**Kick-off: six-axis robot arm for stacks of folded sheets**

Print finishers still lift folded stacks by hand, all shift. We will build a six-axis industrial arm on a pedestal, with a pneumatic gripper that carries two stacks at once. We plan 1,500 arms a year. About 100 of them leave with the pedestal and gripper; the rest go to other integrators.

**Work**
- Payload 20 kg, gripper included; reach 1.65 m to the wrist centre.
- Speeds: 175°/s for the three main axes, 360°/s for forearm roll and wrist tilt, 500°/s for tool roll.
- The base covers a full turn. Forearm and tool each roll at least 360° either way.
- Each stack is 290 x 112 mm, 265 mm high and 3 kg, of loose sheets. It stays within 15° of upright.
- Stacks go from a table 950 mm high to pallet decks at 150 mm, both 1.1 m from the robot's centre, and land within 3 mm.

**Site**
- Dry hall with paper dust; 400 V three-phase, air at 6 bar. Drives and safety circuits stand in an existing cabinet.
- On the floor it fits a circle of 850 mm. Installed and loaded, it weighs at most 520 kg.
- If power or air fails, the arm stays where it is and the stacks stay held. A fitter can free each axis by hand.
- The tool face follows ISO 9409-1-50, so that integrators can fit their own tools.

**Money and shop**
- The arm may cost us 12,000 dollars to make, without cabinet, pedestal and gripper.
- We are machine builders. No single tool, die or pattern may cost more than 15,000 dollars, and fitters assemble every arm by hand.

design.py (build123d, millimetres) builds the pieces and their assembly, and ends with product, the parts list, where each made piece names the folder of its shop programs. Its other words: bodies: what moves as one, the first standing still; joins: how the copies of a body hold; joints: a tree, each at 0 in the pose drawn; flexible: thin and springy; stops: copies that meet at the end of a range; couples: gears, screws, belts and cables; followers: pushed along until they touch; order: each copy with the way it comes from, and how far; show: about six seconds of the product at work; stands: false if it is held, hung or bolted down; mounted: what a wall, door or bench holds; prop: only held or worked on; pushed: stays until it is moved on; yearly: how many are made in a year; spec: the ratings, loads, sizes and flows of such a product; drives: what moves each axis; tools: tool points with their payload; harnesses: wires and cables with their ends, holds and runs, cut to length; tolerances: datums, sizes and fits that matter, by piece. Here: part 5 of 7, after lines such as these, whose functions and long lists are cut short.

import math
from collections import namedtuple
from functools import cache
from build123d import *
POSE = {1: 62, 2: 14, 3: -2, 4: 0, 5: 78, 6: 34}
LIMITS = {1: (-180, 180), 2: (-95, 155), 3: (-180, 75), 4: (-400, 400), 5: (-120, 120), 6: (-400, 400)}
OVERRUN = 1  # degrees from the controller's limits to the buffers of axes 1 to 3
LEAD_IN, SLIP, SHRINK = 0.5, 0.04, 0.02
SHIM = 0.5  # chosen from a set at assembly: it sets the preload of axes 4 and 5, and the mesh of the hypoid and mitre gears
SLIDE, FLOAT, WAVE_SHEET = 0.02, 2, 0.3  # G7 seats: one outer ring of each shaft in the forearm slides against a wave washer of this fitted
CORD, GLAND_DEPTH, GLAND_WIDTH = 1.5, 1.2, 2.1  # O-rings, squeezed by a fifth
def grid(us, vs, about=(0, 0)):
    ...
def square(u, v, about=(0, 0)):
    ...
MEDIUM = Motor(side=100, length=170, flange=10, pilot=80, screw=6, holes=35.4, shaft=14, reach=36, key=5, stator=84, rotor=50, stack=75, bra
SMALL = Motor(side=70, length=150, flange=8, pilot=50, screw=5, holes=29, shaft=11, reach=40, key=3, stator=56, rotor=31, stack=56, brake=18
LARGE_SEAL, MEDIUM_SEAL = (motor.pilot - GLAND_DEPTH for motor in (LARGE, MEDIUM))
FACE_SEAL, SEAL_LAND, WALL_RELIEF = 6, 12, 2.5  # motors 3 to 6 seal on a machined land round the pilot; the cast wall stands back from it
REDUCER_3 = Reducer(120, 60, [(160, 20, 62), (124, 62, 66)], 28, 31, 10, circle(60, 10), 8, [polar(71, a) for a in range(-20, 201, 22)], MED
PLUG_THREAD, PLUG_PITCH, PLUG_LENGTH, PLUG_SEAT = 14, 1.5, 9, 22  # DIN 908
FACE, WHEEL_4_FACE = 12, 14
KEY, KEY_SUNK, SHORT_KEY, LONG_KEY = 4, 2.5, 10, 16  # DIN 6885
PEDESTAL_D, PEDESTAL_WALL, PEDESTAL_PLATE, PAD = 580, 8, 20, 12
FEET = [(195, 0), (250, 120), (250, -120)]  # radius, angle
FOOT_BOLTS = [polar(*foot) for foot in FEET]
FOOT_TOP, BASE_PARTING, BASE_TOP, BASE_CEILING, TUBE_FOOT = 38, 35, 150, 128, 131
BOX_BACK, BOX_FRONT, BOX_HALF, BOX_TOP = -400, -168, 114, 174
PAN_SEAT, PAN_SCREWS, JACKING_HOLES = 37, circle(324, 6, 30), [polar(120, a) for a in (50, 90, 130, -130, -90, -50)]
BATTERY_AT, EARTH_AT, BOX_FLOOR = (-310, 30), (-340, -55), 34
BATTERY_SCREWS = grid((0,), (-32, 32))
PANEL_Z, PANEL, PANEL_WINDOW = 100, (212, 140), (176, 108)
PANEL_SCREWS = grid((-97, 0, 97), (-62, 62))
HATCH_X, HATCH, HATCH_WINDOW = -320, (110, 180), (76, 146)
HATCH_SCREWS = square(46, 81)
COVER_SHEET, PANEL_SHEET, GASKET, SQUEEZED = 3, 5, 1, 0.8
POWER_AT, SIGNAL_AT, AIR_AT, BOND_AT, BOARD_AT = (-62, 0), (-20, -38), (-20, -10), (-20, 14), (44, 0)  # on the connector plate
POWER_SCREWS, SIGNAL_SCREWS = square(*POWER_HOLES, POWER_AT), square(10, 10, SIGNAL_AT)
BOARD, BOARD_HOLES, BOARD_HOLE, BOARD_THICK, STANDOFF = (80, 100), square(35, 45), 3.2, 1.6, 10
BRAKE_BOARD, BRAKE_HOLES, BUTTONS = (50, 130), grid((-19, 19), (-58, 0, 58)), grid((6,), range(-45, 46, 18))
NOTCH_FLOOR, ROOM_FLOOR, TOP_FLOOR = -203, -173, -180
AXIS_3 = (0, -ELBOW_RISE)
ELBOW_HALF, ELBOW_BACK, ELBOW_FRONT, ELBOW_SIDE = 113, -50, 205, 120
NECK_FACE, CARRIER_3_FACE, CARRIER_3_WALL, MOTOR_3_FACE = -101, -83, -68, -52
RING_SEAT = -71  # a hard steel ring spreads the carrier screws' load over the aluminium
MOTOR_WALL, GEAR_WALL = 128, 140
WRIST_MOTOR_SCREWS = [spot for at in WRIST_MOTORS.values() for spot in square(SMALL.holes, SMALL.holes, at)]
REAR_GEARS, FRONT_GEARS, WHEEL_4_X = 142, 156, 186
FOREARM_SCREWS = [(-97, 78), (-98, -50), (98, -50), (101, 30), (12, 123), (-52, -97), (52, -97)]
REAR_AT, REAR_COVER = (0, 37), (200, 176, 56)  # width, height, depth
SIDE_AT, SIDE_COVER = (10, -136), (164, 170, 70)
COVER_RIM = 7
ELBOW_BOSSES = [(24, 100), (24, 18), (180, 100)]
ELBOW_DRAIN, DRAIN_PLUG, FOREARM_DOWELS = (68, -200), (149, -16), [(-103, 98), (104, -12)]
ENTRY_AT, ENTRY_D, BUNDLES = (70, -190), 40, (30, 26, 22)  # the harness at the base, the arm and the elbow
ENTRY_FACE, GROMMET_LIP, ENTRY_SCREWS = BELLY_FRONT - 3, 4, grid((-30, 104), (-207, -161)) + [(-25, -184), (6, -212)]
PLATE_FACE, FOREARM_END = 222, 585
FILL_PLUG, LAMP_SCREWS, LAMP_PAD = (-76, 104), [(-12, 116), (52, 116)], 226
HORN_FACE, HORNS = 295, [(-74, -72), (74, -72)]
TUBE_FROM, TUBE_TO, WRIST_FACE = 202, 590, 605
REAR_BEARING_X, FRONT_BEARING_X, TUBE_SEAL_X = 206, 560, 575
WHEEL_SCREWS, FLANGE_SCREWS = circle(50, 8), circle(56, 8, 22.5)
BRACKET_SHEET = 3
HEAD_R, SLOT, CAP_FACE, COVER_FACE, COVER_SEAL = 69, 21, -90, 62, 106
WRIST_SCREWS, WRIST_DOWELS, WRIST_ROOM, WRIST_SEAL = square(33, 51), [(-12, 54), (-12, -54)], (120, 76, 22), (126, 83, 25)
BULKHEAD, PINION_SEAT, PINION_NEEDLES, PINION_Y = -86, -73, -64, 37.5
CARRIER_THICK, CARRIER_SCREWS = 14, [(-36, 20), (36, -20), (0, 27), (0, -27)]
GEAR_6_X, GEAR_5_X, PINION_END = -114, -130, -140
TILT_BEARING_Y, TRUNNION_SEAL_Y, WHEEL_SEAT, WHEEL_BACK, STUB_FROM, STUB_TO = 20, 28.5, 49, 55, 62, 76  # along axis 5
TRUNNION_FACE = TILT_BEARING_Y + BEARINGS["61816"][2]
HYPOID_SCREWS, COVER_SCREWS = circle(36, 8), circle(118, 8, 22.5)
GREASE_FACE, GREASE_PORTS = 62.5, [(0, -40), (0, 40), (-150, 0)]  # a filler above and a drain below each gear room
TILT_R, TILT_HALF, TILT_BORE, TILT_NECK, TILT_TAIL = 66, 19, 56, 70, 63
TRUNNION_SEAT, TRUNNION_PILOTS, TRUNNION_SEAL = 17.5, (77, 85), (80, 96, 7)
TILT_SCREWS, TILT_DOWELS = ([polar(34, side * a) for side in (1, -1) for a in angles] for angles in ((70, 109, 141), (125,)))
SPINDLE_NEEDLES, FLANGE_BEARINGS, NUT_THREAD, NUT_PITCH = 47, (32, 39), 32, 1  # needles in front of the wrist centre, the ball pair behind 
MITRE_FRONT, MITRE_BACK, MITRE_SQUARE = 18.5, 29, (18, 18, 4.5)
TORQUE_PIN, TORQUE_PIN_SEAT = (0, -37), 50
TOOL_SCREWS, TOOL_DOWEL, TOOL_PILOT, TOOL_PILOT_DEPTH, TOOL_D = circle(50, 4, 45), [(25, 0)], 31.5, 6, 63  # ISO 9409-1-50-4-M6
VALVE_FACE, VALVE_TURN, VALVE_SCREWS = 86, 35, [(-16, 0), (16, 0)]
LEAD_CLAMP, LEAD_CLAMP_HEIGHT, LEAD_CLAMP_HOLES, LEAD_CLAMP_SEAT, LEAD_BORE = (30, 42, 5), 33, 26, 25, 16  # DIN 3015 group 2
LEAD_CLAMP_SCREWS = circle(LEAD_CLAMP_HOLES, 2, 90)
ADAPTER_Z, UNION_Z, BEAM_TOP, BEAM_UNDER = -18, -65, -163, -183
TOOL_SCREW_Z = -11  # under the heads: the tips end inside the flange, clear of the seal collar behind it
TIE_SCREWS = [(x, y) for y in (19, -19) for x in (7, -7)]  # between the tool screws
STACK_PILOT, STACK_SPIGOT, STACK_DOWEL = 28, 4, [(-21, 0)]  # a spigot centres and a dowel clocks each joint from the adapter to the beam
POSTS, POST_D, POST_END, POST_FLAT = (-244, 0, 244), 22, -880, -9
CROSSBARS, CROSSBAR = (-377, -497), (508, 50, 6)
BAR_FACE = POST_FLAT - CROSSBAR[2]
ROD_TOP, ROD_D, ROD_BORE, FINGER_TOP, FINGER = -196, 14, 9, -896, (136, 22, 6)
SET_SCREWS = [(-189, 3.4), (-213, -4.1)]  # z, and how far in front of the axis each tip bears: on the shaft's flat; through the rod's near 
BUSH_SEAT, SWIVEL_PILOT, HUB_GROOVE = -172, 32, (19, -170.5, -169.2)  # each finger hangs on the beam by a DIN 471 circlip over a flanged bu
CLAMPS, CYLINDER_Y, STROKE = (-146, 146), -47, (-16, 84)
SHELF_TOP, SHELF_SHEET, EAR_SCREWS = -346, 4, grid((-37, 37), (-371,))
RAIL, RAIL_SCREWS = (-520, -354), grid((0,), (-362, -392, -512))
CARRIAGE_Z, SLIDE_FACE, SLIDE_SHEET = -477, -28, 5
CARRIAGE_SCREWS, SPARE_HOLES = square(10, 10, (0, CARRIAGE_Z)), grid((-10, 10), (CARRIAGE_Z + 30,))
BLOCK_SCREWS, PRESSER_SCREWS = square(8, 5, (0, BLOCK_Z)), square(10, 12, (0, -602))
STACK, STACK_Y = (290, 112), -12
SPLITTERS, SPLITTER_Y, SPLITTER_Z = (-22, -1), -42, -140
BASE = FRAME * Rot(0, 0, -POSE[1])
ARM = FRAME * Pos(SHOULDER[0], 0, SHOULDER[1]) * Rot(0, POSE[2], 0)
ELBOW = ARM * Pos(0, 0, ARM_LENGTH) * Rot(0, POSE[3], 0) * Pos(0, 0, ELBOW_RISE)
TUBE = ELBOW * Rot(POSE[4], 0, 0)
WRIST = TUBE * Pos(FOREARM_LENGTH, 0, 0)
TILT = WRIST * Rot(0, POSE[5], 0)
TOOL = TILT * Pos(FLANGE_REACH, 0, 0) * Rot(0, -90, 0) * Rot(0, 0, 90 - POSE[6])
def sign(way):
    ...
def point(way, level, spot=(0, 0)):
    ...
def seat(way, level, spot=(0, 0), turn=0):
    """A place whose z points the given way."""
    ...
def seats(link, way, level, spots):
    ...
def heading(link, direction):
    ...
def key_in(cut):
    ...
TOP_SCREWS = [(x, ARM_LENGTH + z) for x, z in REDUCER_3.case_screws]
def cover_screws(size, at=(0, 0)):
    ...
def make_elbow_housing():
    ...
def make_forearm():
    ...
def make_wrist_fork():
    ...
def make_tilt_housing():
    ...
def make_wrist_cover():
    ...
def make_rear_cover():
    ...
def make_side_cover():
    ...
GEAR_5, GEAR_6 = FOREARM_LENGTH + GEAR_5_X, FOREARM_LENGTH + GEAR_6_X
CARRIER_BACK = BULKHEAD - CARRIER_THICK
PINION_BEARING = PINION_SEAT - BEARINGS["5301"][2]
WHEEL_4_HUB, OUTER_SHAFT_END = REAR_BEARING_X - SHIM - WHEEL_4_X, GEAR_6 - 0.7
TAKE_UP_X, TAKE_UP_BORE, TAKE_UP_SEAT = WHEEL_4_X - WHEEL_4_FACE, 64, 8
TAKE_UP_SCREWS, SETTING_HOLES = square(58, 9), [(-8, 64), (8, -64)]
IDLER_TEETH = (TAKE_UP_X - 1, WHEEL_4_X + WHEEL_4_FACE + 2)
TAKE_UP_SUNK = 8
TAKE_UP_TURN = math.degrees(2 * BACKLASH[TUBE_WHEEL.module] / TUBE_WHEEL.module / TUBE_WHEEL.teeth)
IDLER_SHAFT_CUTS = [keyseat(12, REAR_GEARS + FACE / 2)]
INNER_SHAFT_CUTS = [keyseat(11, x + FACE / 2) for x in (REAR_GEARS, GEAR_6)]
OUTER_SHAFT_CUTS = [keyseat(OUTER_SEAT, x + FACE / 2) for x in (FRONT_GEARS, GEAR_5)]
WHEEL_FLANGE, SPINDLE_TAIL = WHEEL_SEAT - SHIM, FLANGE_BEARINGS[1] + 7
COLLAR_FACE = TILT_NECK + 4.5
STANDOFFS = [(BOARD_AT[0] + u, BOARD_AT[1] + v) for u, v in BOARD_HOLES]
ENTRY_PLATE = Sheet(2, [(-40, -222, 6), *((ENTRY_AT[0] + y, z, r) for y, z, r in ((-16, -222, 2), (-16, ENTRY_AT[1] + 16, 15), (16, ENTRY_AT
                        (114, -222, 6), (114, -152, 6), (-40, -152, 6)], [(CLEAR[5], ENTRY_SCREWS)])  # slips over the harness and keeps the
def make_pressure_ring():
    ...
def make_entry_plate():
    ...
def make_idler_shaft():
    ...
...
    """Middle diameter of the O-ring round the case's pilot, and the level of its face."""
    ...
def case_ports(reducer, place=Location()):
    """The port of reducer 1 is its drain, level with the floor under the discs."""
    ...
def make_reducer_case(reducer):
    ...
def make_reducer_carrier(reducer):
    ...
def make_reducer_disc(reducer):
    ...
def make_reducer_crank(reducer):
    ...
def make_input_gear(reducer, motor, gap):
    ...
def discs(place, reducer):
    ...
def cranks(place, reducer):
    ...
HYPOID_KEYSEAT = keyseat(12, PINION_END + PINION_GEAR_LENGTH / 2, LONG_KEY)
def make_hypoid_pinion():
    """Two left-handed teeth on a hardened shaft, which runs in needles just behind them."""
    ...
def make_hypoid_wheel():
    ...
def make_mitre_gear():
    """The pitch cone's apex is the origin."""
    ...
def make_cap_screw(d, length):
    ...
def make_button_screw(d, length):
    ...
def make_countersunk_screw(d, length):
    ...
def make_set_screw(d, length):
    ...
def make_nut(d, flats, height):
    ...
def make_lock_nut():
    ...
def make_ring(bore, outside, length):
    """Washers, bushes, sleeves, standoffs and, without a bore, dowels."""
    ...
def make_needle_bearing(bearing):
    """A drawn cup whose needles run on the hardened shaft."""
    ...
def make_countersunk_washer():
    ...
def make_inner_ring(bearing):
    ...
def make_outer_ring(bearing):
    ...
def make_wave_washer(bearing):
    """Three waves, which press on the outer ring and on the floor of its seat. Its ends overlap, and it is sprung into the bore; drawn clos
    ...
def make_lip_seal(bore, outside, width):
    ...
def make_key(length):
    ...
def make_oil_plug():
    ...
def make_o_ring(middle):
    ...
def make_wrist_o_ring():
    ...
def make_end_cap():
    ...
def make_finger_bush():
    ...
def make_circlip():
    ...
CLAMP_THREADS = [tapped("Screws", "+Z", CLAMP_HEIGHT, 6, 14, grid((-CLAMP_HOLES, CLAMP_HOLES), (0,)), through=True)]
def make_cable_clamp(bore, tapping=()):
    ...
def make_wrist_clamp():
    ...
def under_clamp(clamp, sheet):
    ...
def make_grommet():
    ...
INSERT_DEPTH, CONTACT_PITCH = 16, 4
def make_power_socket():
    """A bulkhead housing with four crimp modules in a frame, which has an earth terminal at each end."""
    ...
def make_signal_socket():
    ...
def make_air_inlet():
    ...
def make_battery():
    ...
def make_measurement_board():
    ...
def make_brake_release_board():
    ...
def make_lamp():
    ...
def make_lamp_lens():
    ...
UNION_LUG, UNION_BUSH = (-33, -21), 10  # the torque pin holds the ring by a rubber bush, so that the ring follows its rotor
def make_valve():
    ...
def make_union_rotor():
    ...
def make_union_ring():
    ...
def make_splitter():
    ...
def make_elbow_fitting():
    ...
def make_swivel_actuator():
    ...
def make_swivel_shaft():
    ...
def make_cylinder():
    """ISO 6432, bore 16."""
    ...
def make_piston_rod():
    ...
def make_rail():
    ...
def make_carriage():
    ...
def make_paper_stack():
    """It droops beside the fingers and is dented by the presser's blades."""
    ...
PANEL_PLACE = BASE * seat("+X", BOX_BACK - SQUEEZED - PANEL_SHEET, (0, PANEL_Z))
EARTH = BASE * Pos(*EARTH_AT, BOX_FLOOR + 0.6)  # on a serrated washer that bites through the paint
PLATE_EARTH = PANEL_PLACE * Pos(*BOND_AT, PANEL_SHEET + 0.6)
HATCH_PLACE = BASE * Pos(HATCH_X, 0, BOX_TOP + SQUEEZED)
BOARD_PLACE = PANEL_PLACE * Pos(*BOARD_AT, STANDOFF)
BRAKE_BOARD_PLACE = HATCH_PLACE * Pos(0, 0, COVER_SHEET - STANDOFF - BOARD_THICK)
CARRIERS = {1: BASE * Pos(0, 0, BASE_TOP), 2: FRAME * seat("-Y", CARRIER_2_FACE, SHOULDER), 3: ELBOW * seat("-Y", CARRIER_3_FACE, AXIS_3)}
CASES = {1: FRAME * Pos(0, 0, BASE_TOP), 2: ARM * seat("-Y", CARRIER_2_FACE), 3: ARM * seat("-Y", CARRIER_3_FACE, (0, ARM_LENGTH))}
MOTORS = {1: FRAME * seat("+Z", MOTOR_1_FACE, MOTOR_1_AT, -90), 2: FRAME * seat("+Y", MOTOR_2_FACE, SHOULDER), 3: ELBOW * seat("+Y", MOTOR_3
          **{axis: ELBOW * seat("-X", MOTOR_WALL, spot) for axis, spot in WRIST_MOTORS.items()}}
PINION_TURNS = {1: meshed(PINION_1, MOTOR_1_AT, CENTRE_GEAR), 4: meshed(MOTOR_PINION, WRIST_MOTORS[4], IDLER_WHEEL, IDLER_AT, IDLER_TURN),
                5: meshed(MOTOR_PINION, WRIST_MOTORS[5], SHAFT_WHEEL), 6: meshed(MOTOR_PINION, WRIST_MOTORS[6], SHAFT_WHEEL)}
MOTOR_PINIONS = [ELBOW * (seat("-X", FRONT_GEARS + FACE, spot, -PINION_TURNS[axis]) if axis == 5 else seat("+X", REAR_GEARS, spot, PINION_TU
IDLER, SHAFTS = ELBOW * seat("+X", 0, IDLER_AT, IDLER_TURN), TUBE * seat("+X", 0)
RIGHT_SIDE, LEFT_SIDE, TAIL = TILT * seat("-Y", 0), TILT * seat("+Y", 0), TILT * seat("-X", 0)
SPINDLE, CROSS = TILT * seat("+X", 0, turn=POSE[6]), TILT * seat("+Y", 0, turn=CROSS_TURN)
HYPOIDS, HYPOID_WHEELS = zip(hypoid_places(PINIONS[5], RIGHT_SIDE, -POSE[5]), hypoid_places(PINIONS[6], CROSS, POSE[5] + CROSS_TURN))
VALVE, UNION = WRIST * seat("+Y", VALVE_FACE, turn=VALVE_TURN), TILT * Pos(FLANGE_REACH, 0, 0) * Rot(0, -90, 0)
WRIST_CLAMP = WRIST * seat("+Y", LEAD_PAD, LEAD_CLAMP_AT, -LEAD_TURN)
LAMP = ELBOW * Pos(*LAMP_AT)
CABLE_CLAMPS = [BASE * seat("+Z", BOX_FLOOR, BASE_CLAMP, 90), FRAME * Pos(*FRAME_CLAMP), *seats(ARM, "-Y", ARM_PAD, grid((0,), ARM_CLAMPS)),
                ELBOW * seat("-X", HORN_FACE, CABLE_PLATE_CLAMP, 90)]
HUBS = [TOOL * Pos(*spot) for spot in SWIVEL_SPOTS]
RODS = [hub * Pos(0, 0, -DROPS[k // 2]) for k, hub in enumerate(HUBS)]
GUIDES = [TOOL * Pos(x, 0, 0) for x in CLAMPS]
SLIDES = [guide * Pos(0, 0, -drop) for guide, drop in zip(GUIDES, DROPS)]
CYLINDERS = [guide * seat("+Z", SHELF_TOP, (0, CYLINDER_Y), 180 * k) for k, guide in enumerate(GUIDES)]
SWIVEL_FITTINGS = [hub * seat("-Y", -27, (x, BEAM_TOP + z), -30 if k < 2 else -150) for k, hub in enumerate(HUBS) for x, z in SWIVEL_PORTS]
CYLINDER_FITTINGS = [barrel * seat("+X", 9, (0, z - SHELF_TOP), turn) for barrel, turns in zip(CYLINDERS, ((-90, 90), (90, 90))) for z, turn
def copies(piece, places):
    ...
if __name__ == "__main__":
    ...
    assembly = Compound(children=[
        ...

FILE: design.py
        # Axis 3 and elbow
        ELBOW * make_elbow_housing(),  # Elbow housing-1
        *copies(make_set_screw(8, 8), seats(ELBOW, "-Y", 7 - ELBOW_HALF, ELBOW_BOSSES[:2])),  # Blanking plug
        *copies(make_set_screw(8, 8), seats(ELBOW, "+Y", ELBOW_HALF - 0.5, ELBOW_BOSSES[:2])),  # Blanking plug
        *copies(make_set_screw(6, 8), seats(ELBOW, "-Y", -47, [ELBOW_DRAIN])),  # Drain plug
        ELBOW * seat("+Y", ELBOW_HALF - 3, DRAIN_PLUG) * make_oil_plug(),  # Oil plug-4
        CARRIERS[3] * Pos(0, 0, GLAND_DEPTH / 2) * make_o_ring(MEDIUM_SEAL),  # Medium O-ring-1
        CARRIERS[3] * make_reducer_carrier(REDUCER_3),  # Reducer 3 carrier-1
        CASES[3] * make_reducer_case(REDUCER_3),  # Reducer 3 case-1
        *copies(make_reducer_disc(REDUCER_3), discs(CARRIERS[3], REDUCER_3)),  # Reducer 3 disc
        *copies(make_reducer_crank(REDUCER_3), cranks(CARRIERS[3], REDUCER_3)),  # Reducer 3 crank
        CARRIERS[3] * make_input_gear(REDUCER_3, MEDIUM, MOTOR_3_FACE - CARRIER_3_FACE),  # Reducer 3 input gear-1
        ELBOW * seat("+Y", RING_SEAT, AXIS_3) * make_pressure_ring(),  # Pressure ring-1
        *copies(make_cap_screw(10, 30), seats(CARRIERS[3], "-Z", CARRIER_3_FACE - CARRIER_3_WALL, REDUCER_3.screws)),  # Reducer 3 carrier screw
        *copies(make_oil_plug(), case_ports(REDUCER_3, CASES[3])),  # Oil plug
        CASES[3] * Pos(0, 0, case_seal(REDUCER_3)[1] - GLAND_DEPTH / 2) * make_o_ring(case_seal(REDUCER_3)[0]),  # Reducer 3 O-ring-1
        MOTORS[3] * make_motor_housing(MEDIUM),  # Medium motor housing-1
        MOTORS[3] * make_motor_stator(MEDIUM),  # Medium motor stator-1
        MOTORS[3] * make_motor_rotor(MEDIUM),  # Medium motor rotor-1
        MOTORS[3] * make_motor_brake(MEDIUM),  # Medium motor brake-1
        MOTORS[3] * make_motor_resolver(MEDIUM),  # Medium motor resolver-1
        MOTORS[3] * Pos(0, 0, GLAND_DEPTH / 2) * make_o_ring(MEDIUM.pilot + FACE_SEAL),  # Motor 3 O-ring-1
        *copies(make_cap_screw(6, 20), seats(MOTORS[3], "+Z", MEDIUM.flange, square(MEDIUM.holes, MEDIUM.holes))),  # Medium motor screw
        ELBOW * seat("+X", ENTRY_FACE - GROMMET_LIP, ENTRY_AT) * make_grommet(),  # Grommet-1
        ELBOW * seat("+X", ENTRY_FACE) * make_entry_plate(),  # Entry plate-1
        *copies(make_cap_screw(5, 10), seats(ELBOW, "+X", ENTRY_FACE + ENTRY_PLATE.thickness, ENTRY_SCREWS)),  # Entry screw
        *copies(make_cap_screw(8, 50), seats(ARM, "-Y", TOP_FLOOR, TOP_SCREWS)),  # Elbow screw
        # Axis 4 and the forearm
        IDLER * Pos(0, 0, GEAR_WALL - 8) * make_inner_ring("6000"),  # Idler bearing inner ring-1
        IDLER * Pos(0, 0, GEAR_WALL - 8) * make_outer_ring("6000"),  # Idler bearing outer ring-1
        SHAFTS * Pos(0, 0, GEAR_WALL - 5) * make_inner_ring("6800"),  # Inner shaft bearing inner ring-1
        SHAFTS * Pos(0, 0, GEAR_WALL - 5) * make_outer_ring("6800"),  # Inner shaft bearing outer ring-1
        IDLER * make_idler_shaft(),  # Idler shaft-1
        IDLER * key_in(IDLER_SHAFT_CUTS[0]) * make_key(SHORT_KEY),  # Short key-1
        IDLER * Pos(0, 0, REAR_GEARS) * make_idler_gear(),  # Idler gear-1
        *copies(make_ring(0, 6, 16), seats(ELBOW, "+X", ELBOW_FRONT - 8, FOREARM_DOWELS)),  # Dowel
        ELBOW * make_forearm(),  # Forearm-1
        ELBOW * seat("+X", LAMP_PAD + 2, FILL_PLUG) * make_oil_plug(),  # Oil plug-7
        IDLER * Pos(0, 0, ELBOW_FRONT) * make_inner_ring("6000"),  # Idler bearing inner ring-2
        IDLER * Pos(0, 0, ELBOW_FRONT) * make_outer_ring("6000"),  # Idler bearing outer ring-2
        IDLER * Pos(0, 0, GEAR_WALL - 8 - FLOAT) * make_wave_washer("6000"),  # Idler wave washer-1
        SHAFTS * Pos(0, 0, REAR_BEARING_X) * make_inner_ring("6012"),  # Rear tube bearing inner ring-1
        SHAFTS * Pos(0, 0, REAR_BEARING_X) * make_outer_ring("6012"),  # Rear tube bearing outer ring-1
        SHAFTS * Pos(0, 0, FRONT_BEARING_X) * make_inner_ring("61913"),  # Front tube bearing inner ring-1
        SHAFTS * Pos(0, 0, FRONT_BEARING_X) * make_outer_ring("61913"),  # Front tube bearing outer ring-1
        ELBOW * seat("-X", FOREARM_END) * make_lip_seal(72, 92, 10),  # Tube seal-1
        SHAFTS * make_tubular_shaft(),  # Tubular shaft-1
        SHAFTS * Pos(0, 0, REAR_BEARING_X - SHIM) * make_ring(60, 75, SHIM),  # Tube shim-1
        SHAFTS * seat("+Z", WHEEL_4_X, turn=TAKE_UP_TURN) * make_axis_4_wheel(),  # Axis 4 wheel-1
        SHAFTS * seat("+Z", TAKE_UP_X, turn=-TAKE_UP_TURN) * make_take_up_wheel(),  # Take-up wheel-1
        SHAFTS * Pos(0, 0, TUBE_FROM - 7) * make_inner_ring("6805"),  # Outer shaft bearing inner ring-1
        SHAFTS * Pos(0, 0, TUBE_FROM - 7) * make_outer_ring("6805"),  # Outer shaft bearing outer ring-1
        *copies(make_cap_screw(6, 35), seats(SHAFTS, "-Z", WHEEL_4_X - TAKE_UP_SEAT, WHEEL_SCREWS)),  # Wheel screw
        *copies(make_cap_screw(8, 20), seats(SHAFTS * Rot(0, 0, TAKE_UP_TURN), "-Z", TAKE_UP_X + TAKE_UP_SUNK, TAKE_UP_SCREWS)),  # Take-up screw
        SHAFTS * Pos(0, 0, TUBE_FROM - 7 - FLOAT) * make_wave_washer("6805"),  # Outer shaft wave washer-1
        SHAFTS * make_outer_shaft(),  # Outer shaft-1
        SHAFTS * make_wrist_flange(),  # Wrist flange-1
        SHAFTS * Pos(0, 0, TUBE_TO) * make_inner_ring("6805"),  # Outer shaft bearing inner ring-2
        SHAFTS * Pos(0, 0, TUBE_TO) * make_outer_ring("6805"),  # Outer shaft bearing outer ring-2
        *copies(make_cap_screw(8, 20), seats(SHAFTS, "+Z", WRIST_FACE - 8.5, FLANGE_SCREWS)),  # Flange screw
        SHAFTS * seat("-Z", WRIST_FACE - 1) * make_lip_seal(25, 32, 4),  # Outer shaft seal-1
        SHAFTS * seat("-Z", OUTER_SHAFT_END) * make_lip_seal(12, 16, 3),  # Inner shaft seal-1
        *copies(make_key(SHORT_KEY), [SHAFTS * key_in(cut) for cut in OUTER_SHAFT_CUTS]),  # Short key
        SHAFTS * Pos(0, 0, FRONT_GEARS) * make_axis_5_wheel(),  # Axis 5 wheel-1
        SHAFTS * Pos(0, 0, GEAR_5) * make_outer_shaft_gear(),  # Outer shaft gear-1
        SHAFTS * make_inner_shaft(),  # Inner shaft-1
        *copies(make_key(SHORT_KEY), [SHAFTS * key_in(cut) for cut in INNER_SHAFT_CUTS]),  # Short key
        SHAFTS * Pos(0, 0, REAR_GEARS) * make_axis_6_wheel(),  # Axis 6 wheel-1
        SHAFTS * Pos(0, 0, GEAR_6) * make_inner_shaft_gear(),  # Inner shaft gear-1
        *copies(make_cap_screw(8, 25), seats(ELBOW, "+X", ELBOW_FRONT + 10, FOREARM_SCREWS)),  # Forearm screw
        MOTORS[4] * make_motor_housing(SMALL),  # Small motor housing-1
        MOTORS[4] * make_motor_stator(SMALL),  # Small motor stator-1
        MOTORS[4] * Rot(0, 0, -PINION_TURNS[4]) * make_motor_rotor(SMALL),  # Small motor rotor-1
        MOTORS[4] * make_motor_brake(SMALL),  # Small motor brake-1
        MOTORS[4] * make_motor_resolver(SMALL),  # Small motor resolver-1
        MOTORS[4] * Pos(0, 0, GLAND_DEPTH / 2) * make_o_ring(SMALL.pilot + FACE_SEAL),  # Small O-ring-1
        MOTOR_PINIONS[0] * make_wrist_motor_pinion(),  # Wrist motor pinion-1
        MOTORS[5] * make_motor_housing(SMALL),  # Small motor housing-2
        MOTORS[5] * make_motor_stator(SMALL),  # Small motor stator-2
        MOTORS[5] * Rot(0, 0, -PINION_TURNS[5]) * make_motor_rotor(SMALL),  # Small motor rotor-2
        MOTORS[5] * make_motor_brake(SMALL),  # Small motor brake-2
        MOTORS[5] * make_motor_resolver(SMALL),  # Small motor resolver-2
        MOTORS[5] * Pos(0, 0, GLAND_DEPTH / 2) * make_o_ring(SMALL.pilot + FACE_SEAL),  # Small O-ring-2
        MOTOR_PINIONS[1] * make_wrist_motor_pinion(),  # Wrist motor pinion-2
        MOTORS[6] * make_motor_housing(SMALL),  # Small motor housing-3
        MOTORS[6] * make_motor_stator(SMALL),  # Small motor stator-3
        MOTORS[6] * Rot(0, 0, -PINION_TURNS[6]) * make_motor_rotor(SMALL),  # Small motor rotor-3
        MOTORS[6] * make_motor_brake(SMALL),  # Small motor brake-3
        MOTORS[6] * make_motor_resolver(SMALL),  # Small motor resolver-3
        MOTORS[6] * Pos(0, 0, GLAND_DEPTH / 2) * make_o_ring(SMALL.pilot + FACE_SEAL),  # Small O-ring-3
        MOTOR_PINIONS[2] * make_wrist_motor_pinion(),  # Wrist motor pinion-3
        *copies(make_cap_screw(5, 16), seats(ELBOW, "-X", MOTOR_WALL - SMALL.flange, WRIST_MOTOR_SCREWS)),  # Small motor screw
        # Wrist
        SHAFTS * Pos(0, 0, WRIST_FACE - 0.75) * make_wrist_o_ring(),  # Wrist O-ring-1
        *copies(make_ring(0, 6, 16), seats(SHAFTS, "+Z", WRIST_FACE - 8, WRIST_DOWELS)),  # Wrist dowel
        WRIST * make_wrist_fork(),  # Wrist fork-1
        *copies(make_oil_plug(), seats(WRIST, "+Z", GREASE_FACE, GREASE_PORTS) + seats(WRIST, "-Z", -GREASE_FACE, GREASE_PORTS)),  # Grease plug
        *copies(make_needle_bearing("HK1412"), [pinion * Pos(0, 0, PINION_NEEDLES) for pinion in HYPOIDS]),  # Pinion needle bearing
        *copies(make_ring(37, 46.9, SHIM), [side * Pos(0, 0, STUB_TO) for side in (RIGHT_SIDE, LEFT_SIDE)]),  # Stub shim

        RIGHT_SIDE * Pos(0, 0, STUB_FROM) * make_inner_ring("6204"),  # Stub bearing inner ring-1
        RIGHT_SIDE * Pos(0, 0, STUB_FROM) * make_outer_ring("6204"),  # Stub bearing outer ring-1
        RIGHT_SIDE * make_drive_trunnion(),  # Drive trunnion-1
        RIGHT_SIDE * Pos(0, 0, WHEEL_FLANGE) * make_wheel_shim(),  # Wheel shim-1
        HYPOID_WHEELS[0] * make_hypoid_wheel(),  # Hypoid wheel-1
        *copies(make_cap_screw(6, 12), seats(RIGHT_SIDE, "+Z", WHEEL_BACK, HYPOID_SCREWS)),  # Hypoid screw
        RIGHT_SIDE * Pos(0, 0, TRUNNION_SEAL_Y - TRUNNION_SEAL[2]) * make_lip_seal(*TRUNNION_SEAL),  # Trunnion seal-1
        TILT * make_tilt_housing(),  # Tilt housing-1
        *copies(make_ring(0, 6, 50), seats(TILT, "+Y", -25, TILT_DOWELS)),  # Trunnion dowel
        SPINDLE * Pos(0, 0, SPINDLE_NEEDLES) * make_needle_bearing("HK2516"),  # Spindle needle bearing-1
        TILT * seat("+X", 0) * make_seal_collar(),  # Seal collar-1
        TILT * seat("-X", COLLAR_FACE) * make_lip_seal(25, 32, 4),  # Flange seal-1
        SPINDLE * make_tool_flange(),  # Tool flange-1
        SPINDLE * make_mitre_gear(),  # Mitre gear-1
        SPINDLE * make_inner_spacer(),  # Inner spacer-1
        TAIL * Pos(0, 0, FLANGE_BEARINGS[0] - SHIM) * make_ring(17, 24, SHIM),  # Spindle shim-1
        TAIL * Pos(0, 0, FLANGE_BEARINGS[0]) * make_inner_ring("71903"),  # Flange bearing inner ring-1
        TAIL * Pos(0, 0, FLANGE_BEARINGS[0]) * make_outer_ring("71903"),  # Flange bearing outer ring-1
        TAIL * Pos(0, 0, FLANGE_BEARINGS[1]) * make_inner_ring("71903"),  # Flange bearing inner ring-2
        TAIL * Pos(0, 0, FLANGE_BEARINGS[1]) * make_outer_ring("71903"),  # Flange bearing outer ring-2
        TAIL * Pos(0, 0, SPINDLE_TAIL) * make_ring(8.4, 21, 4),  # Spindle washer-1
        TAIL * Pos(0, 0, SPINDLE_TAIL + 4) * make_cap_screw(8, 20),  # Spindle screw-1
        TAIL * make_bearing_nut(),  # Bearing nut-1
        TILT * seat("-Z", 4 - TILT_R) * make_oil_plug(),  # Oil plug-8
        TILT * seat("+Z", TILT_R - 4) * make_oil_plug(),  # Oil plug-9
        TILT * seat("+X", TORQUE_PIN_SEAT - 12, TORQUE_PIN) * make_ring(0, 6, 80),  # Torque pin-1
        LEFT_SIDE * make_bearing_trunnion(),  # Bearing trunnion-1
        LEFT_SIDE * Pos(0, 0, TILT_BEARING_Y) * make_inner_ring("61816"),  # Tilt bearing inner ring-1
        LEFT_SIDE * Pos(0, 0, TILT_BEARING_Y) * make_outer_ring("61816"),  # Tilt bearing outer ring-1
        LEFT_SIDE * Pos(0, 0, TRUNNION_FACE) * make_needle_bearing("HK2512"),  # Cross shaft needle bearing-1
        CROSS * make_cross_shaft(),  # Cross shaft-1
        CROSS * Pos(0, 0, MITRE_BACK) * make_ring(22, 30, SHIM),  # Mitre shim-1
        CROSS * make_mitre_gear(),  # Mitre gear-2
        CROSS * seat("-Z", MITRE_FRONT) * make_countersunk_washer(),  # Mitre washer-1
        CROSS * seat("-Z", MITRE_FRONT - 3.5) * make_countersunk_screw(5, 16),  # Mitre screw-1
        *copies(make_countersunk_screw(5, 55), seats(LEFT_SIDE, "+Z", TRUNNION_FACE, TILT_SCREWS)),  # Trunnion screw
        CROSS * Pos(0, 0, WHEEL_FLANGE) * make_wheel_shim(),  # Wheel shim-2
        HYPOID_WHEELS[1] * make_hypoid_wheel(),  # Hypoid wheel-2
        *copies(make_cap_screw(6, 12), seats(CROSS, "+Z", WHEEL_BACK, HYPOID_SCREWS)),  # Hypoid screw
        WRIST * seat("+Y", COVER_FACE - GLAND_DEPTH / 2) * make_o_ring(COVER_SEAL),  # Cover O-ring-1
        WRIST * make_wrist_cover(),  # Wrist cover-1
        LEFT_SIDE * Pos(0, 0, STUB_FROM) * make_inner_ring("6204"),  # Stub bearing inner ring-2
        LEFT_SIDE * Pos(0, 0, STUB_FROM) * make_outer_ring("6204"),  # Stub bearing outer ring-2
        *copies(make_cap_screw(5, 16), seats(WRIST, "+Y", COVER_FACE + 8, COVER_SCREWS)),  # Cover screw
        WRIST * seat("-Y", CAP_FACE + 9) * make_end_cap(),  # End cap-1
        WRIST * seat("+X", 0) * make_pinion_carrier(),  # Pinion carrier-1
        WRIST * seat("+X", CARRIER_BACK) * make_inner_ring("6800"),  # Inner shaft bearing inner ring-2
        WRIST * seat("+X", CARRIER_BACK) * make_outer_ring("6800"),  # Inner shaft bearing outer ring-2
        WRIST * seat("+X", CARRIER_BACK + 5) * make_wave_washer("6800"),  # Inner shaft wave washer-1
        HYPOIDS[0] * make_hypoid_pinion(),  # Hypoid pinion-1
        HYPOIDS[0] * Pos(0, 0, PINION_SEAT) * make_ring(12, 18, SHIM),  # Pinion shim-1
        HYPOIDS[0] * Pos(0, 0, PINION_BEARING) * make_inner_ring("5301"),  # Pinion bearing inner ring-1
        HYPOIDS[0] * Pos(0, 0, PINION_BEARING) * make_outer_ring("5301"),  # Pinion bearing outer ring-1
        HYPOIDS[0] * key_in(HYPOID_KEYSEAT) * make_key(LONG_KEY),  # Long key-1
        HYPOIDS[0] * Pos(0, 0, PINION_END) * make_pinion_gear(),  # Pinion gear-1
        HYPOIDS[0] * seat("-Z", PINION_END) * make_ring(6.4, 17, 3),  # End washer-1
        HYPOIDS[0] * seat("-Z", PINION_END - 3) * make_cap_screw(6, 16),  # End screw-1
        HYPOIDS[1] * make_hypoid_pinion(),  # Hypoid pinion-2
        HYPOIDS[1] * Pos(0, 0, PINION_SEAT) * make_ring(12, 18, SHIM),  # Pinion shim-2
        HYPOIDS[1] * Pos(0, 0, PINION_BEARING) * make_inner_ring("5301"),  # Pinion bearing inner ring-2
        HYPOIDS[1] * Pos(0, 0, PINION_BEARING) * make_outer_ring("5301"),  # Pinion bearing outer ring-2
        HYPOIDS[1] * key_in(HYPOID_KEYSEAT) * make_key(LONG_KEY),  # Long key-2
        HYPOIDS[1] * seat("-Z", PINION_BEARING) * make_pinion_gear(),  # Pinion gear-2
        HYPOIDS[1] * seat("-Z", PINION_END) * make_ring(6.4, 17, 3),  # End washer-2
        HYPOIDS[1] * seat("-Z", PINION_END - 3) * make_cap_screw(6, 16),  # End screw-2
        *copies(make_cap_screw(5, 25), seats(WRIST, "-X", CARRIER_BACK, CARRIER_SCREWS)),  # Carrier screw
        *copies(make_cap_screw(8, 35), seats(TUBE, "-X", WRIST_FLANGE[1], WRIST_SCREWS)),  # Wrist screw
        VALVE * make_valve(),  # Valve-1
        *copies(make_cap_screw(4, 25), seats(VALVE, "+Z", 20, VALVE_SCREWS)),  # Valve screw
        WRIST_CLAMP * make_wrist_clamp(),  # Wrist clamp-1
        *copies(make_cap_screw(6, 35), seats(WRIST_CLAMP, "+Z", LEAD_CLAMP_SEAT, LEAD_CLAMP_SCREWS)),  # Wrist clamp screw
        # Cable plate, lamp, boards and covers
        ELBOW * seat("+X", HORN_FACE) * make_cable_plate(),  # Cable plate-1
        CABLE_CLAMPS[4] * make_cable_clamp(BUNDLES[2], CLAMP_THREADS),  # Elbow clamp-1
        *copies(make_cap_screw(6, 70), under_clamp(CABLE_CLAMPS[4], BRACKET_SHEET)),  # Clamp screw
        *copies(make_cap_screw(8, 16), seats(ELBOW, "+X", HORN_FACE + BRACKET_SHEET, HORNS)),  # Cable plate screw
        ELBOW * seat("-X", LAMP_PAD + BRACKET_SHEET, turn=180) * make_lamp_bracket(),  # Lamp bracket-1
        LAMP * make_lamp(),  # Lamp-1
        LAMP * make_lamp_lens(),  # Lamp lens-1
        LAMP * seat("-Z", -BRACKET_SHEET) * make_nut(16, 24, 8),  # Thin nut-1
        *copies(make_button_screw(6, 12), seats(ELBOW, "+X", LAMP_PAD + BRACKET_SHEET, LAMP_SCREWS)),  # Lamp bracket screw
        BASE * Pos(*BATTERY_AT, BOX_FLOOR) * make_battery(),  # Battery-1
        *copies(make_cap_screw(4, 10), seats(BASE * Pos(*BATTERY_AT), "+Z", BOX_FLOOR + 3, BATTERY_SCREWS)),  # Battery screw
        EARTH * Pos(0, 0, -0.6) * make_ring(5.3, 10, 0.6),  # Earth washer-1
        EARTH * Pos(0, 0, 0.8) * make_cap_screw(5, 12),  # Earth screw-1
        BASE * seat("-X", BOX_BACK, (0, PANEL_Z)) * make_panel_gasket(),  # Panel gasket-1
        PANEL_PLACE * make_connector_plate(),  # Connector plate-1
        *copies(make_ring(3, 4.2, STANDOFF), seats(PANEL_PLACE, "+Z", 0, STANDOFFS)),  # Standoff
        BOARD_PLACE * make_measurement_board(),  # Measurement board-1
        *copies(make_cap_screw(3, 6), seats(BOARD_PLACE, "+Z", BOARD_THICK, BOARD_HOLES)),  # Board screw
        PANEL_PLACE * Pos(*POWER_AT) * make_power_socket(),  # Power socket-1
        *copies(make_cap_screw(4, 8), seats(PANEL_PLACE, "-Z", -3, POWER_SCREWS)),  # Power socket screw
        PANEL_PLACE * Pos(*SIGNAL_AT) * make_signal_socket(),  # Signal socket-1
        *copies(make_cap_screw(3, 8), seats(PANEL_PLACE, "-Z", -3, SIGNAL_SCREWS)),  # Signal socket screw
        PANEL_PLACE * Pos(*AIR_AT) * make_air_inlet(),  # Air inlet-1
        PLATE_EARTH * Pos(0, 0, -0.6) * make_ring(5.3, 10, 0.6),  # Earth washer-2
        PLATE_EARTH * Pos(0, 0, 0.8) * make_cap_screw(5, 8),  # Plate earth screw-1
        *copies(make_button_screw(5, 12), seats(PANEL_PLACE, "-Z", 0, PANEL_SCREWS)),  # Panel screw
        BASE * Pos(HATCH_X, 0, BOX_TOP) * make_hatch_gasket(),  # Hatch gasket-1
        HATCH_PLACE * make_hatch_cover(),  # Hatch cover-1
        *copies(make_ring(3, 4.2, STANDOFF), seats(HATCH_PLACE, "-Z", COVER_SHEET, BRAKE_HOLES)),  # Standoff
        HATCH_PLACE * Pos(0, 0, COVER_SHEET) * make_button_membrane(),  # Button membrane-1
        BRAKE_BOARD_PLACE * make_brake_release_board(),  # Brake release board-1
        *copies(make_cap_screw(3, 6), seats(BRAKE_BOARD_PLACE, "-Z", 0, BRAKE_HOLES)),  # Board screw
        *copies(make_button_screw(5, 12), seats(HATCH_PLACE, "+Z", COVER_SHEET, HATCH_SCREWS)),  # Panel screw
        BASE * Pos(0, 0, PAN_SEAT - PAN_DEPTH) * make_bottom_pan(),  # Bottom pan-1
        *copies(make_cap_screw(5, 10), seats(BASE, "-Z", PAN_SEAT - PAN_SHEET, PAN_SCREWS)),  # Pan screw
        ELBOW * seat("-X", ELBOW_BACK, REAR_AT) * make_rear_gasket(),  # Rear gasket-1
        ELBOW * seat("-X", ELBOW_BACK - SQUEEZED, REAR_AT) * make_rear_cover(),  # Rear cover-1
        *copies(make_cap_screw(5, 16), seats(ELBOW, "-X", ELBOW_BACK - SQUEEZED - COVER_RIM, cover_screws(REAR_COVER, REAR_AT))),  # Cover screw
        ELBOW * seat("+Y", ELBOW_SIDE, SIDE_AT) * make_side_gasket(),  # Side gasket-1
        ELBOW * seat("+Y", ELBOW_SIDE + SQUEEZED, SIDE_AT) * make_side_cover(),  # Side cover-1
        *copies(make_cap_screw(5, 16), seats(ELBOW, "+Y", ELBOW_SIDE + SQUEEZED + COVER_RIM, cover_screws(SIDE_COVER, SIDE_AT))),  # Cover screw
        # Pedestal
        Location() * make_floor_plate(),  # Floor plate-1
        Pos(0, 0, PEDESTAL_PLATE) * make_pedestal_tube(),  # Pedestal tube-1
        BASE * Pos(0, 0, -PAD - PEDESTAL_PLATE) * make_pedestal_top(),  # Pedestal top-1
        *copies(make_foot_pad(), [BASE * Rot(0, 0, angle) * Pos(r, 0, -PAD) for r, angle in FEET]),  # Foot pad
        *copies(make_ring(17, 25 - SLIP, 21), seats(BASE, "+Z", -PAD, FOOT_BOLTS[1:])),  # Guide sleeve
        *copies(make_ring(17, 30, 3), seats(BASE, "+Z", FOOT_TOP, FOOT_BOLTS)),  # Foot washer
        *copies(make_cap_screw(16, 70), seats(BASE, "+Z", FOOT_TOP + 3, FOOT_BOLTS)),  # Foot bolt
        # Gripper
        TOOL * Pos(*TOOL_DOWEL[0], -8) * make_ring(0, 6, 16),  # Dowel-3
        TOOL * make_adapter(),  # Adapter-1
        *copies(make_cap_screw(6, 20), seats(TOOL, "-Z", TOOL_SCREW_Z, TOOL_SCREWS)),  # Tool screw
        *copies(make_tie_rod(), seats(TOOL, "-Z", BEAM_UNDER - 9, TIE_SCREWS)),  # Tie rod
        TOOL * make_gripper_beam(),  # Gripper beam-1
        *copies(make_finger_bush(), [hub * Pos(0, 0, BUSH_SEAT) for hub in HUBS]),  # Finger bush
        *copies(make_gripper_post(), [TOOL * Pos(x, 0, 0) for x in POSTS]),  # Gripper post
        *copies(make_cap_screw(8, 30), seats(TOOL, "+Z", BEAM_TOP - 9, grid(POSTS, (0,)))),  # Post screw
        *copies(make_swivel_actuator(), [hub * Pos(0, 0, BEAM_TOP) for hub in HUBS]),  # Swivel actuator
        *copies(make_swivel_shaft(), [hub * Pos(0, 0, BEAM_TOP) for hub in HUBS]),  # Swivel shaft
        *copies(make_cap_screw(4, 30), seats(TOOL, "-Z", BEAM_UNDER, ALL_SWIVEL_SCREWS)),  # Actuator screw
        *copies(make_finger_hub(), HUBS),  # Finger hub
        *copies(make_circlip(), [hub * Pos(0, 0, HUB_GROOVE[1] + 0.05) for hub in HUBS]),  # Hub circlip
        *copies(make_set_screw(5, 16), [hub * seat("-Y", -SET_SCREWS[0][1] - 16, (0, SET_SCREWS[0][0])) for hub in HUBS]),  # Shaft set screw
        RODS[0] * make_finger_rod(),  # Finger rod-1
        RODS[0] * Pos(0, 0, FINGER_TOP - FINGER[2]) * make_swivel_finger(),  # Swivel finger-1
        RODS[1] * make_finger_rod(),  # Finger rod-2
        RODS[1] * Pos(0, 0, FINGER_TOP - FINGER[2]) * make_swivel_finger(),  # Swivel finger-2
        RODS[2] * make_finger_rod(),  # Finger rod-3
        RODS[2] * Pos(0, 0, FINGER_TOP - FINGER[2]) * make_swivel_finger(),  # Swivel finger-3
        RODS[3] * make_finger_rod(),  # Finger rod-4
        RODS[3] * Pos(0, 0, FINGER_TOP - FINGER[2]) * make_swivel_finger(),  # Swivel finger-4
        *copies(make_set_screw(5, 20), [hub * seat("-Y", -SET_SCREWS[1][1] - 20, (0, SET_SCREWS[1][0])) for hub in HUBS]),  # Rod set screw
        *copies(make_gripper_crossbar(), seats(TOOL, "-Y", POST_FLAT, grid((0,), CROSSBARS))),  # Gripper crossbar
        *copies(make_button_screw(5, 16), seats(TOOL, "-Y", BAR_FACE, grid(POSTS, [z + dz for z in CROSSBARS for dz in (-10, 10)]))),  # Crossbar screw
        *copies(make_rail(), GUIDES),  # Rail
        *copies(make_carriage(), SLIDES),  # Carriage
        *copies(make_cap_screw(3, 10), [place for guide in GUIDES for place in seats(guide, "-Y", BAR_FACE - 4, RAIL_SCREWS)]),  # Rail screw
        SLIDES[0] * seat("-Y", SLIDE_FACE) * make_slide_plate(),  # Slide plate-1
        SLIDES[0] * seat("-Y", SLIDE_FACE + BRACKET_SHEET) * make_presser(),  # Presser-1
        *copies(make_cap_screw(3, 8), seats(SLIDES[0], "-Y", BLOCK_BACK, PRESSER_SCREWS)),  # Presser screw
        *copies(make_cap_screw(3, 8), seats(SLIDES[0], "-Y", BLOCK_BACK, CARRIAGE_SCREWS)),  # Carriage screw
        GUIDES[0] * seat("-Z", SHELF_TOP) * make_cylinder_bracket(),  # Cylinder bracket-1
        CYLINDERS[0] * make_cylinder(),  # Cylinder-1
        SLIDES[0] * Pos(0, CYLINDER_Y, SHELF_TOP) * make_piston_rod(),  # Piston rod-1
        CYLINDERS[0] * seat("-Z", -SHELF_SHEET) * make_nut(16, 24, 8),  # Thin nut-2
        SLIDES[0] * make_rod_block(),  # Rod block-1
        *copies(make_button_screw(5, 10), seats(GUIDES[0], "-Y", BAR_FACE - SHELF_SHEET, EAR_SCREWS)),  # Ear screw
        *copies(make_cap_screw(4, 25), seats(SLIDES[0], "-Y", BLOCK_BACK - ROD_BLOCK[1], BLOCK_SCREWS)),  # Block screw
        SLIDES[1] * seat("-Y", SLIDE_FACE) * make_slide_plate(),  # Slide plate-2
        SLIDES[1] * seat("-Y", SLIDE_FACE + BRACKET_SHEET) * make_presser(),  # Presser-2
        *copies(make_cap_screw(3, 8), seats(SLIDES[1], "-Y", BLOCK_BACK, PRESSER_SCREWS)),  # Presser screw
        *copies(make_cap_screw(3, 8), seats(SLIDES[1], "-Y", BLOCK_BACK, CARRIAGE_SCREWS)),  # Carriage screw
        GUIDES[1] * seat("-Z", SHELF_TOP) * make_cylinder_bracket(),  # Cylinder bracket-2
        CYLINDERS[1] * make_cylinder(),  # Cylinder-2
        SLIDES[1] * Pos(0, CYLINDER_Y, SHELF_TOP) * make_piston_rod(),  # Piston rod-2
        CYLINDERS[1] * seat("-Z", -SHELF_SHEET) * make_nut(16, 24, 8),  # Thin nut-3
        SLIDES[1] * make_rod_block(),  # Rod block-2
        *copies(make_button_screw(5, 10), seats(GUIDES[1], "-Y", BAR_FACE - SHELF_SHEET, EAR_SCREWS)),  # Ear screw
        *copies(make_cap_screw(4, 25), seats(SLIDES[1], "-Y", BLOCK_BACK - ROD_BLOCK[1], BLOCK_SCREWS)),  # Block screw
        *copies(make_elbow_fitting(), SWIVEL_FITTINGS),  # Elbow fitting
        *copies(make_elbow_fitting(), CYLINDER_FITTINGS[:2]),  # Elbow fitting
        *copies(make_elbow_fitting(), CYLINDER_FITTINGS[2:]),  # Elbow fitting
        TOOL * make_column(),  # Column-1
        *copies(make_ring(0, 6, 16), [TOOL * Pos(*STACK_DOWEL[0], z - 8) for z in (ADAPTER_Z, UNION_Z, BEAM_TOP)]),  # Gripper dowel
        TOOL * make_union_rotor(),  # Union rotor-1
        UNION * make_union_ring(),  # Union ring-1
        UNION * Pos(*TORQUE_PIN[::-1], UNION_LUG[0]) * make_ring(6, UNION_BUSH, UNION_LUG[1] - UNION_LUG[0]),  # Union bush-1
        *copies(make_splitter(), seats(TOOL, "+Z", SPLITTER_Z, grid(SPLITTERS, (SPLITTER_Y,)))),  # Splitter
        *copies(make_lock_nut(), seats(TOOL, "-Z", BEAM_UNDER, TIE_SCREWS)),  # Lock nut
        *copies(make_paper_stack(), [slide * Pos(0, STACK_Y, FINGER_TOP) for slide in SLIDES]),  # Paper stack
    ])


# ======== The product ========
WHITE = "#e2e0d8 paint"
SCREW_PLUG = {"bought": "screw plug DIN 908 M14x1.5 with sealing washer", "grams": 14, "finish": WHITE, "material": "steel C45",
              "threads": [{"male": True, "d": PLUG_THREAD, "pitch": PLUG_PITCH, "from": [0, 0, 0], "to": [0, 0, -PLUG_LENGTH]}]}
WAVE_WASHER = {"finish": "blackened steel", "material": "spring steel", "flexible": True}
STACKS, STACK_TRAVEL = ("left stack", "right stack"), 160
AT_PILE, DRAWN_BACK = {"axis 2": 48, "axis 3": -1.5, "axis 5": -46.5}, {"axis 2": 41, "axis 3": 15.5, "axis 5": -56.5}


def many(name, last, first=1):
    return [f"{name}-{k}" for k in range(first, last + 1)]


def where(link, *spot):
    return [round(v, 3) for v in (link * Pos(*spot or (0, 0, 0))).position]


def along(link, way, length=1):
    return [round(v * length, 6) for v in heading(link, point(way, sign(way)) if isinstance(way, str) else way)]


def put(copies, link, way, travel):
    return {"put": copies, "from": along(link, way), "travel": travel}

def past_idler(half, x):
    """A half of the axis 4 wheel comes in from below between the idler's gear and its pinion, then slides into mesh."""
    gap = (REAR_GEARS + FACE + IDLER_TEETH[0]) / 2
    return {"put": [half], "path": [along(ELBOW, "-X", x + WHEEL_4_FACE / 2 - gap), along(ELBOW, "-Z", 120)]}


def located(cuts, position, *names):
    """Holes that locate one piece on another, with their position tolerance."""
    return {"features": [{"at": list(point(cut.way, cut.level - sign(cut.way) * 3, spot)), "size": "H7", "position": position} for cut in cuts if cut.name in names for spot in cut.spots]}


def male(d, pitch, start, end):
    return {"male": True, "d": d, "pitch": pitch, "from": [0, 0, start], "to": [0, 0, end]}


def threads(cuts):
    return [{"male": False, "d": cut.size, "pitch": cut.pitch, "from": list(point(cut.way, cut.level, spot)), "to": list(point(cut.way, cut.level - sign(cut.way) * cut.depth, spot))}
            for cut in cuts for spot in cut.spots]


def port_threads(reducer):
    return [{"male": False, "d": PLUG_THREAD, "pitch": PLUG_PITCH, "from": where(port), "to": where(port, 0, 0, -PLUG_LENGTH - 3)} for port in case_ports(reducer)]


def hinge(moves, on, link, way, **more):
    return {"name": moves, "type": "hinge", "on": on, "moves": moves, "at": where(link), "axis": along(link, way), **more}


def travel(k):
    return [limit + side * OVERRUN * (k <= 3) - POSE[k] for side, limit in zip((-1, 1), LIMITS[k])]


def main_axis(k, moves, on, link, way):
    return hinge(moves, on, link, way, name=f"axis {k}", range=travel(k))


def mesh(follows, copy, gear, drive, mate_copy, mate):
    return {"follows": follows, "drive": drive, "ratio": -mate.teeth / gear.teeth, "between": [copy, mate_copy]}


def unit(follows, copy, drive, mate_copy, ratio):
    return {"follows": follows, "drive": drive, "ratio": ratio, "between": [copy, mate_copy], "unit": True}


# ======== Wiring ========
# Supplies, all from the cabinet, which is left out:
#   drives, 400 V three-phase, one to each motor: 5.5 A to motor 1, 7.8 A to motor 2, 3.5 A to motor 3, 1.8 A to motors 4 to 6, up to 2.5 times that for seconds;
#     by ports 1 to 6 of the power socket (crimp contacts, 40 A for motors 1 and 2, else 16 A) and one screened cable each, which also carries
#     the earth and the 24 V of that motor's brake; motor 2 has these in a second cable, so that none is too thick to twist
#   24 V, fused at 4 A and backed by a battery, on port 7: the brake release board, whose buttons feed the same brake lines; the motors-on lamp
#   24 V, 0.25 A, on the signal socket: the measurement board, which excites the resolvers with 5 V rms, samples all six at once to 16 bits and answers by RS-485; its 7.2 V battery
#   two 24 V outputs and an input on port 8: the valves of fingers and pressers, and their pressure switch; air at 6 bar by the air inlet.
#     Without current both valves feed the red tubes, which keep the stacks gripped. If the air fails, the non-return valve holds the grip and the switch stops the robot
# The stop buttons are on the cabinet and its pendant: the drives ramp down, then two channels open their contactors and the brake supply (stop category 1).
# A suppressor diode on the brake release board clamps each brake coil at about 40 V, so that the brakes also close quickly at a power cut.
# Each screen ends on pin 7 of its plugs: a motor cable's on the earth at both ends, a resolver cable's on the measurement board's ground.
# From the base clamp the cables lie in a full coil round axis 1, and rise loose and greased between two rounded bushes to a strap 0.47 m higher, which is closed
# with axis 1 at zero. The coil opens and closes by 50 degrees; the other 130 twist the free 1.09 m. No cable is over 8 mm, so each bears 240 degrees a metre.
# The valve's cable and hose cross axis 4 tied together in one hanging loop, which is set with axis 4 at zero. The wrist clamp keeps its pull and bending off plug and fitting.
PRESSERS = ("left presser", "right presser")
COIL = [(115, 205, 68), (94, 250, 66), (88, 300, 60), (84, 350, 54), (80, 400, 48), (72, 450, 45), (56, 500, 52), (30, 545, 72), (8, 580, 108)]  # radius, angle clockwise, z
EARTH_WIRE = "2.5 mm2 green-yellow"
M23_PINS = (1, 4, 3, 2, 5, 6, 7)  # U, V, W, earth, brake, its return, screen: contact 2 of an 8-pole M23 power plug leads and is bonded to the shell; 5 to 7 are its A to C
PORTS = PANEL_PLACE * Pos(*POWER_AT, INSERT_DEPTH)


def end(on, by, link, way, **more):
    return {"on": on, "by": by, "at": where(link), "out": along(link, way), **more}


def hold(link, way, **how):
    return {"at": where(link), "along": along(link, way), **how}


def led(link, *spots):
    return [where(link, *spot) for spot in spots]


def tied(*via):
    return {"via": list(via), "cover": "ties"}
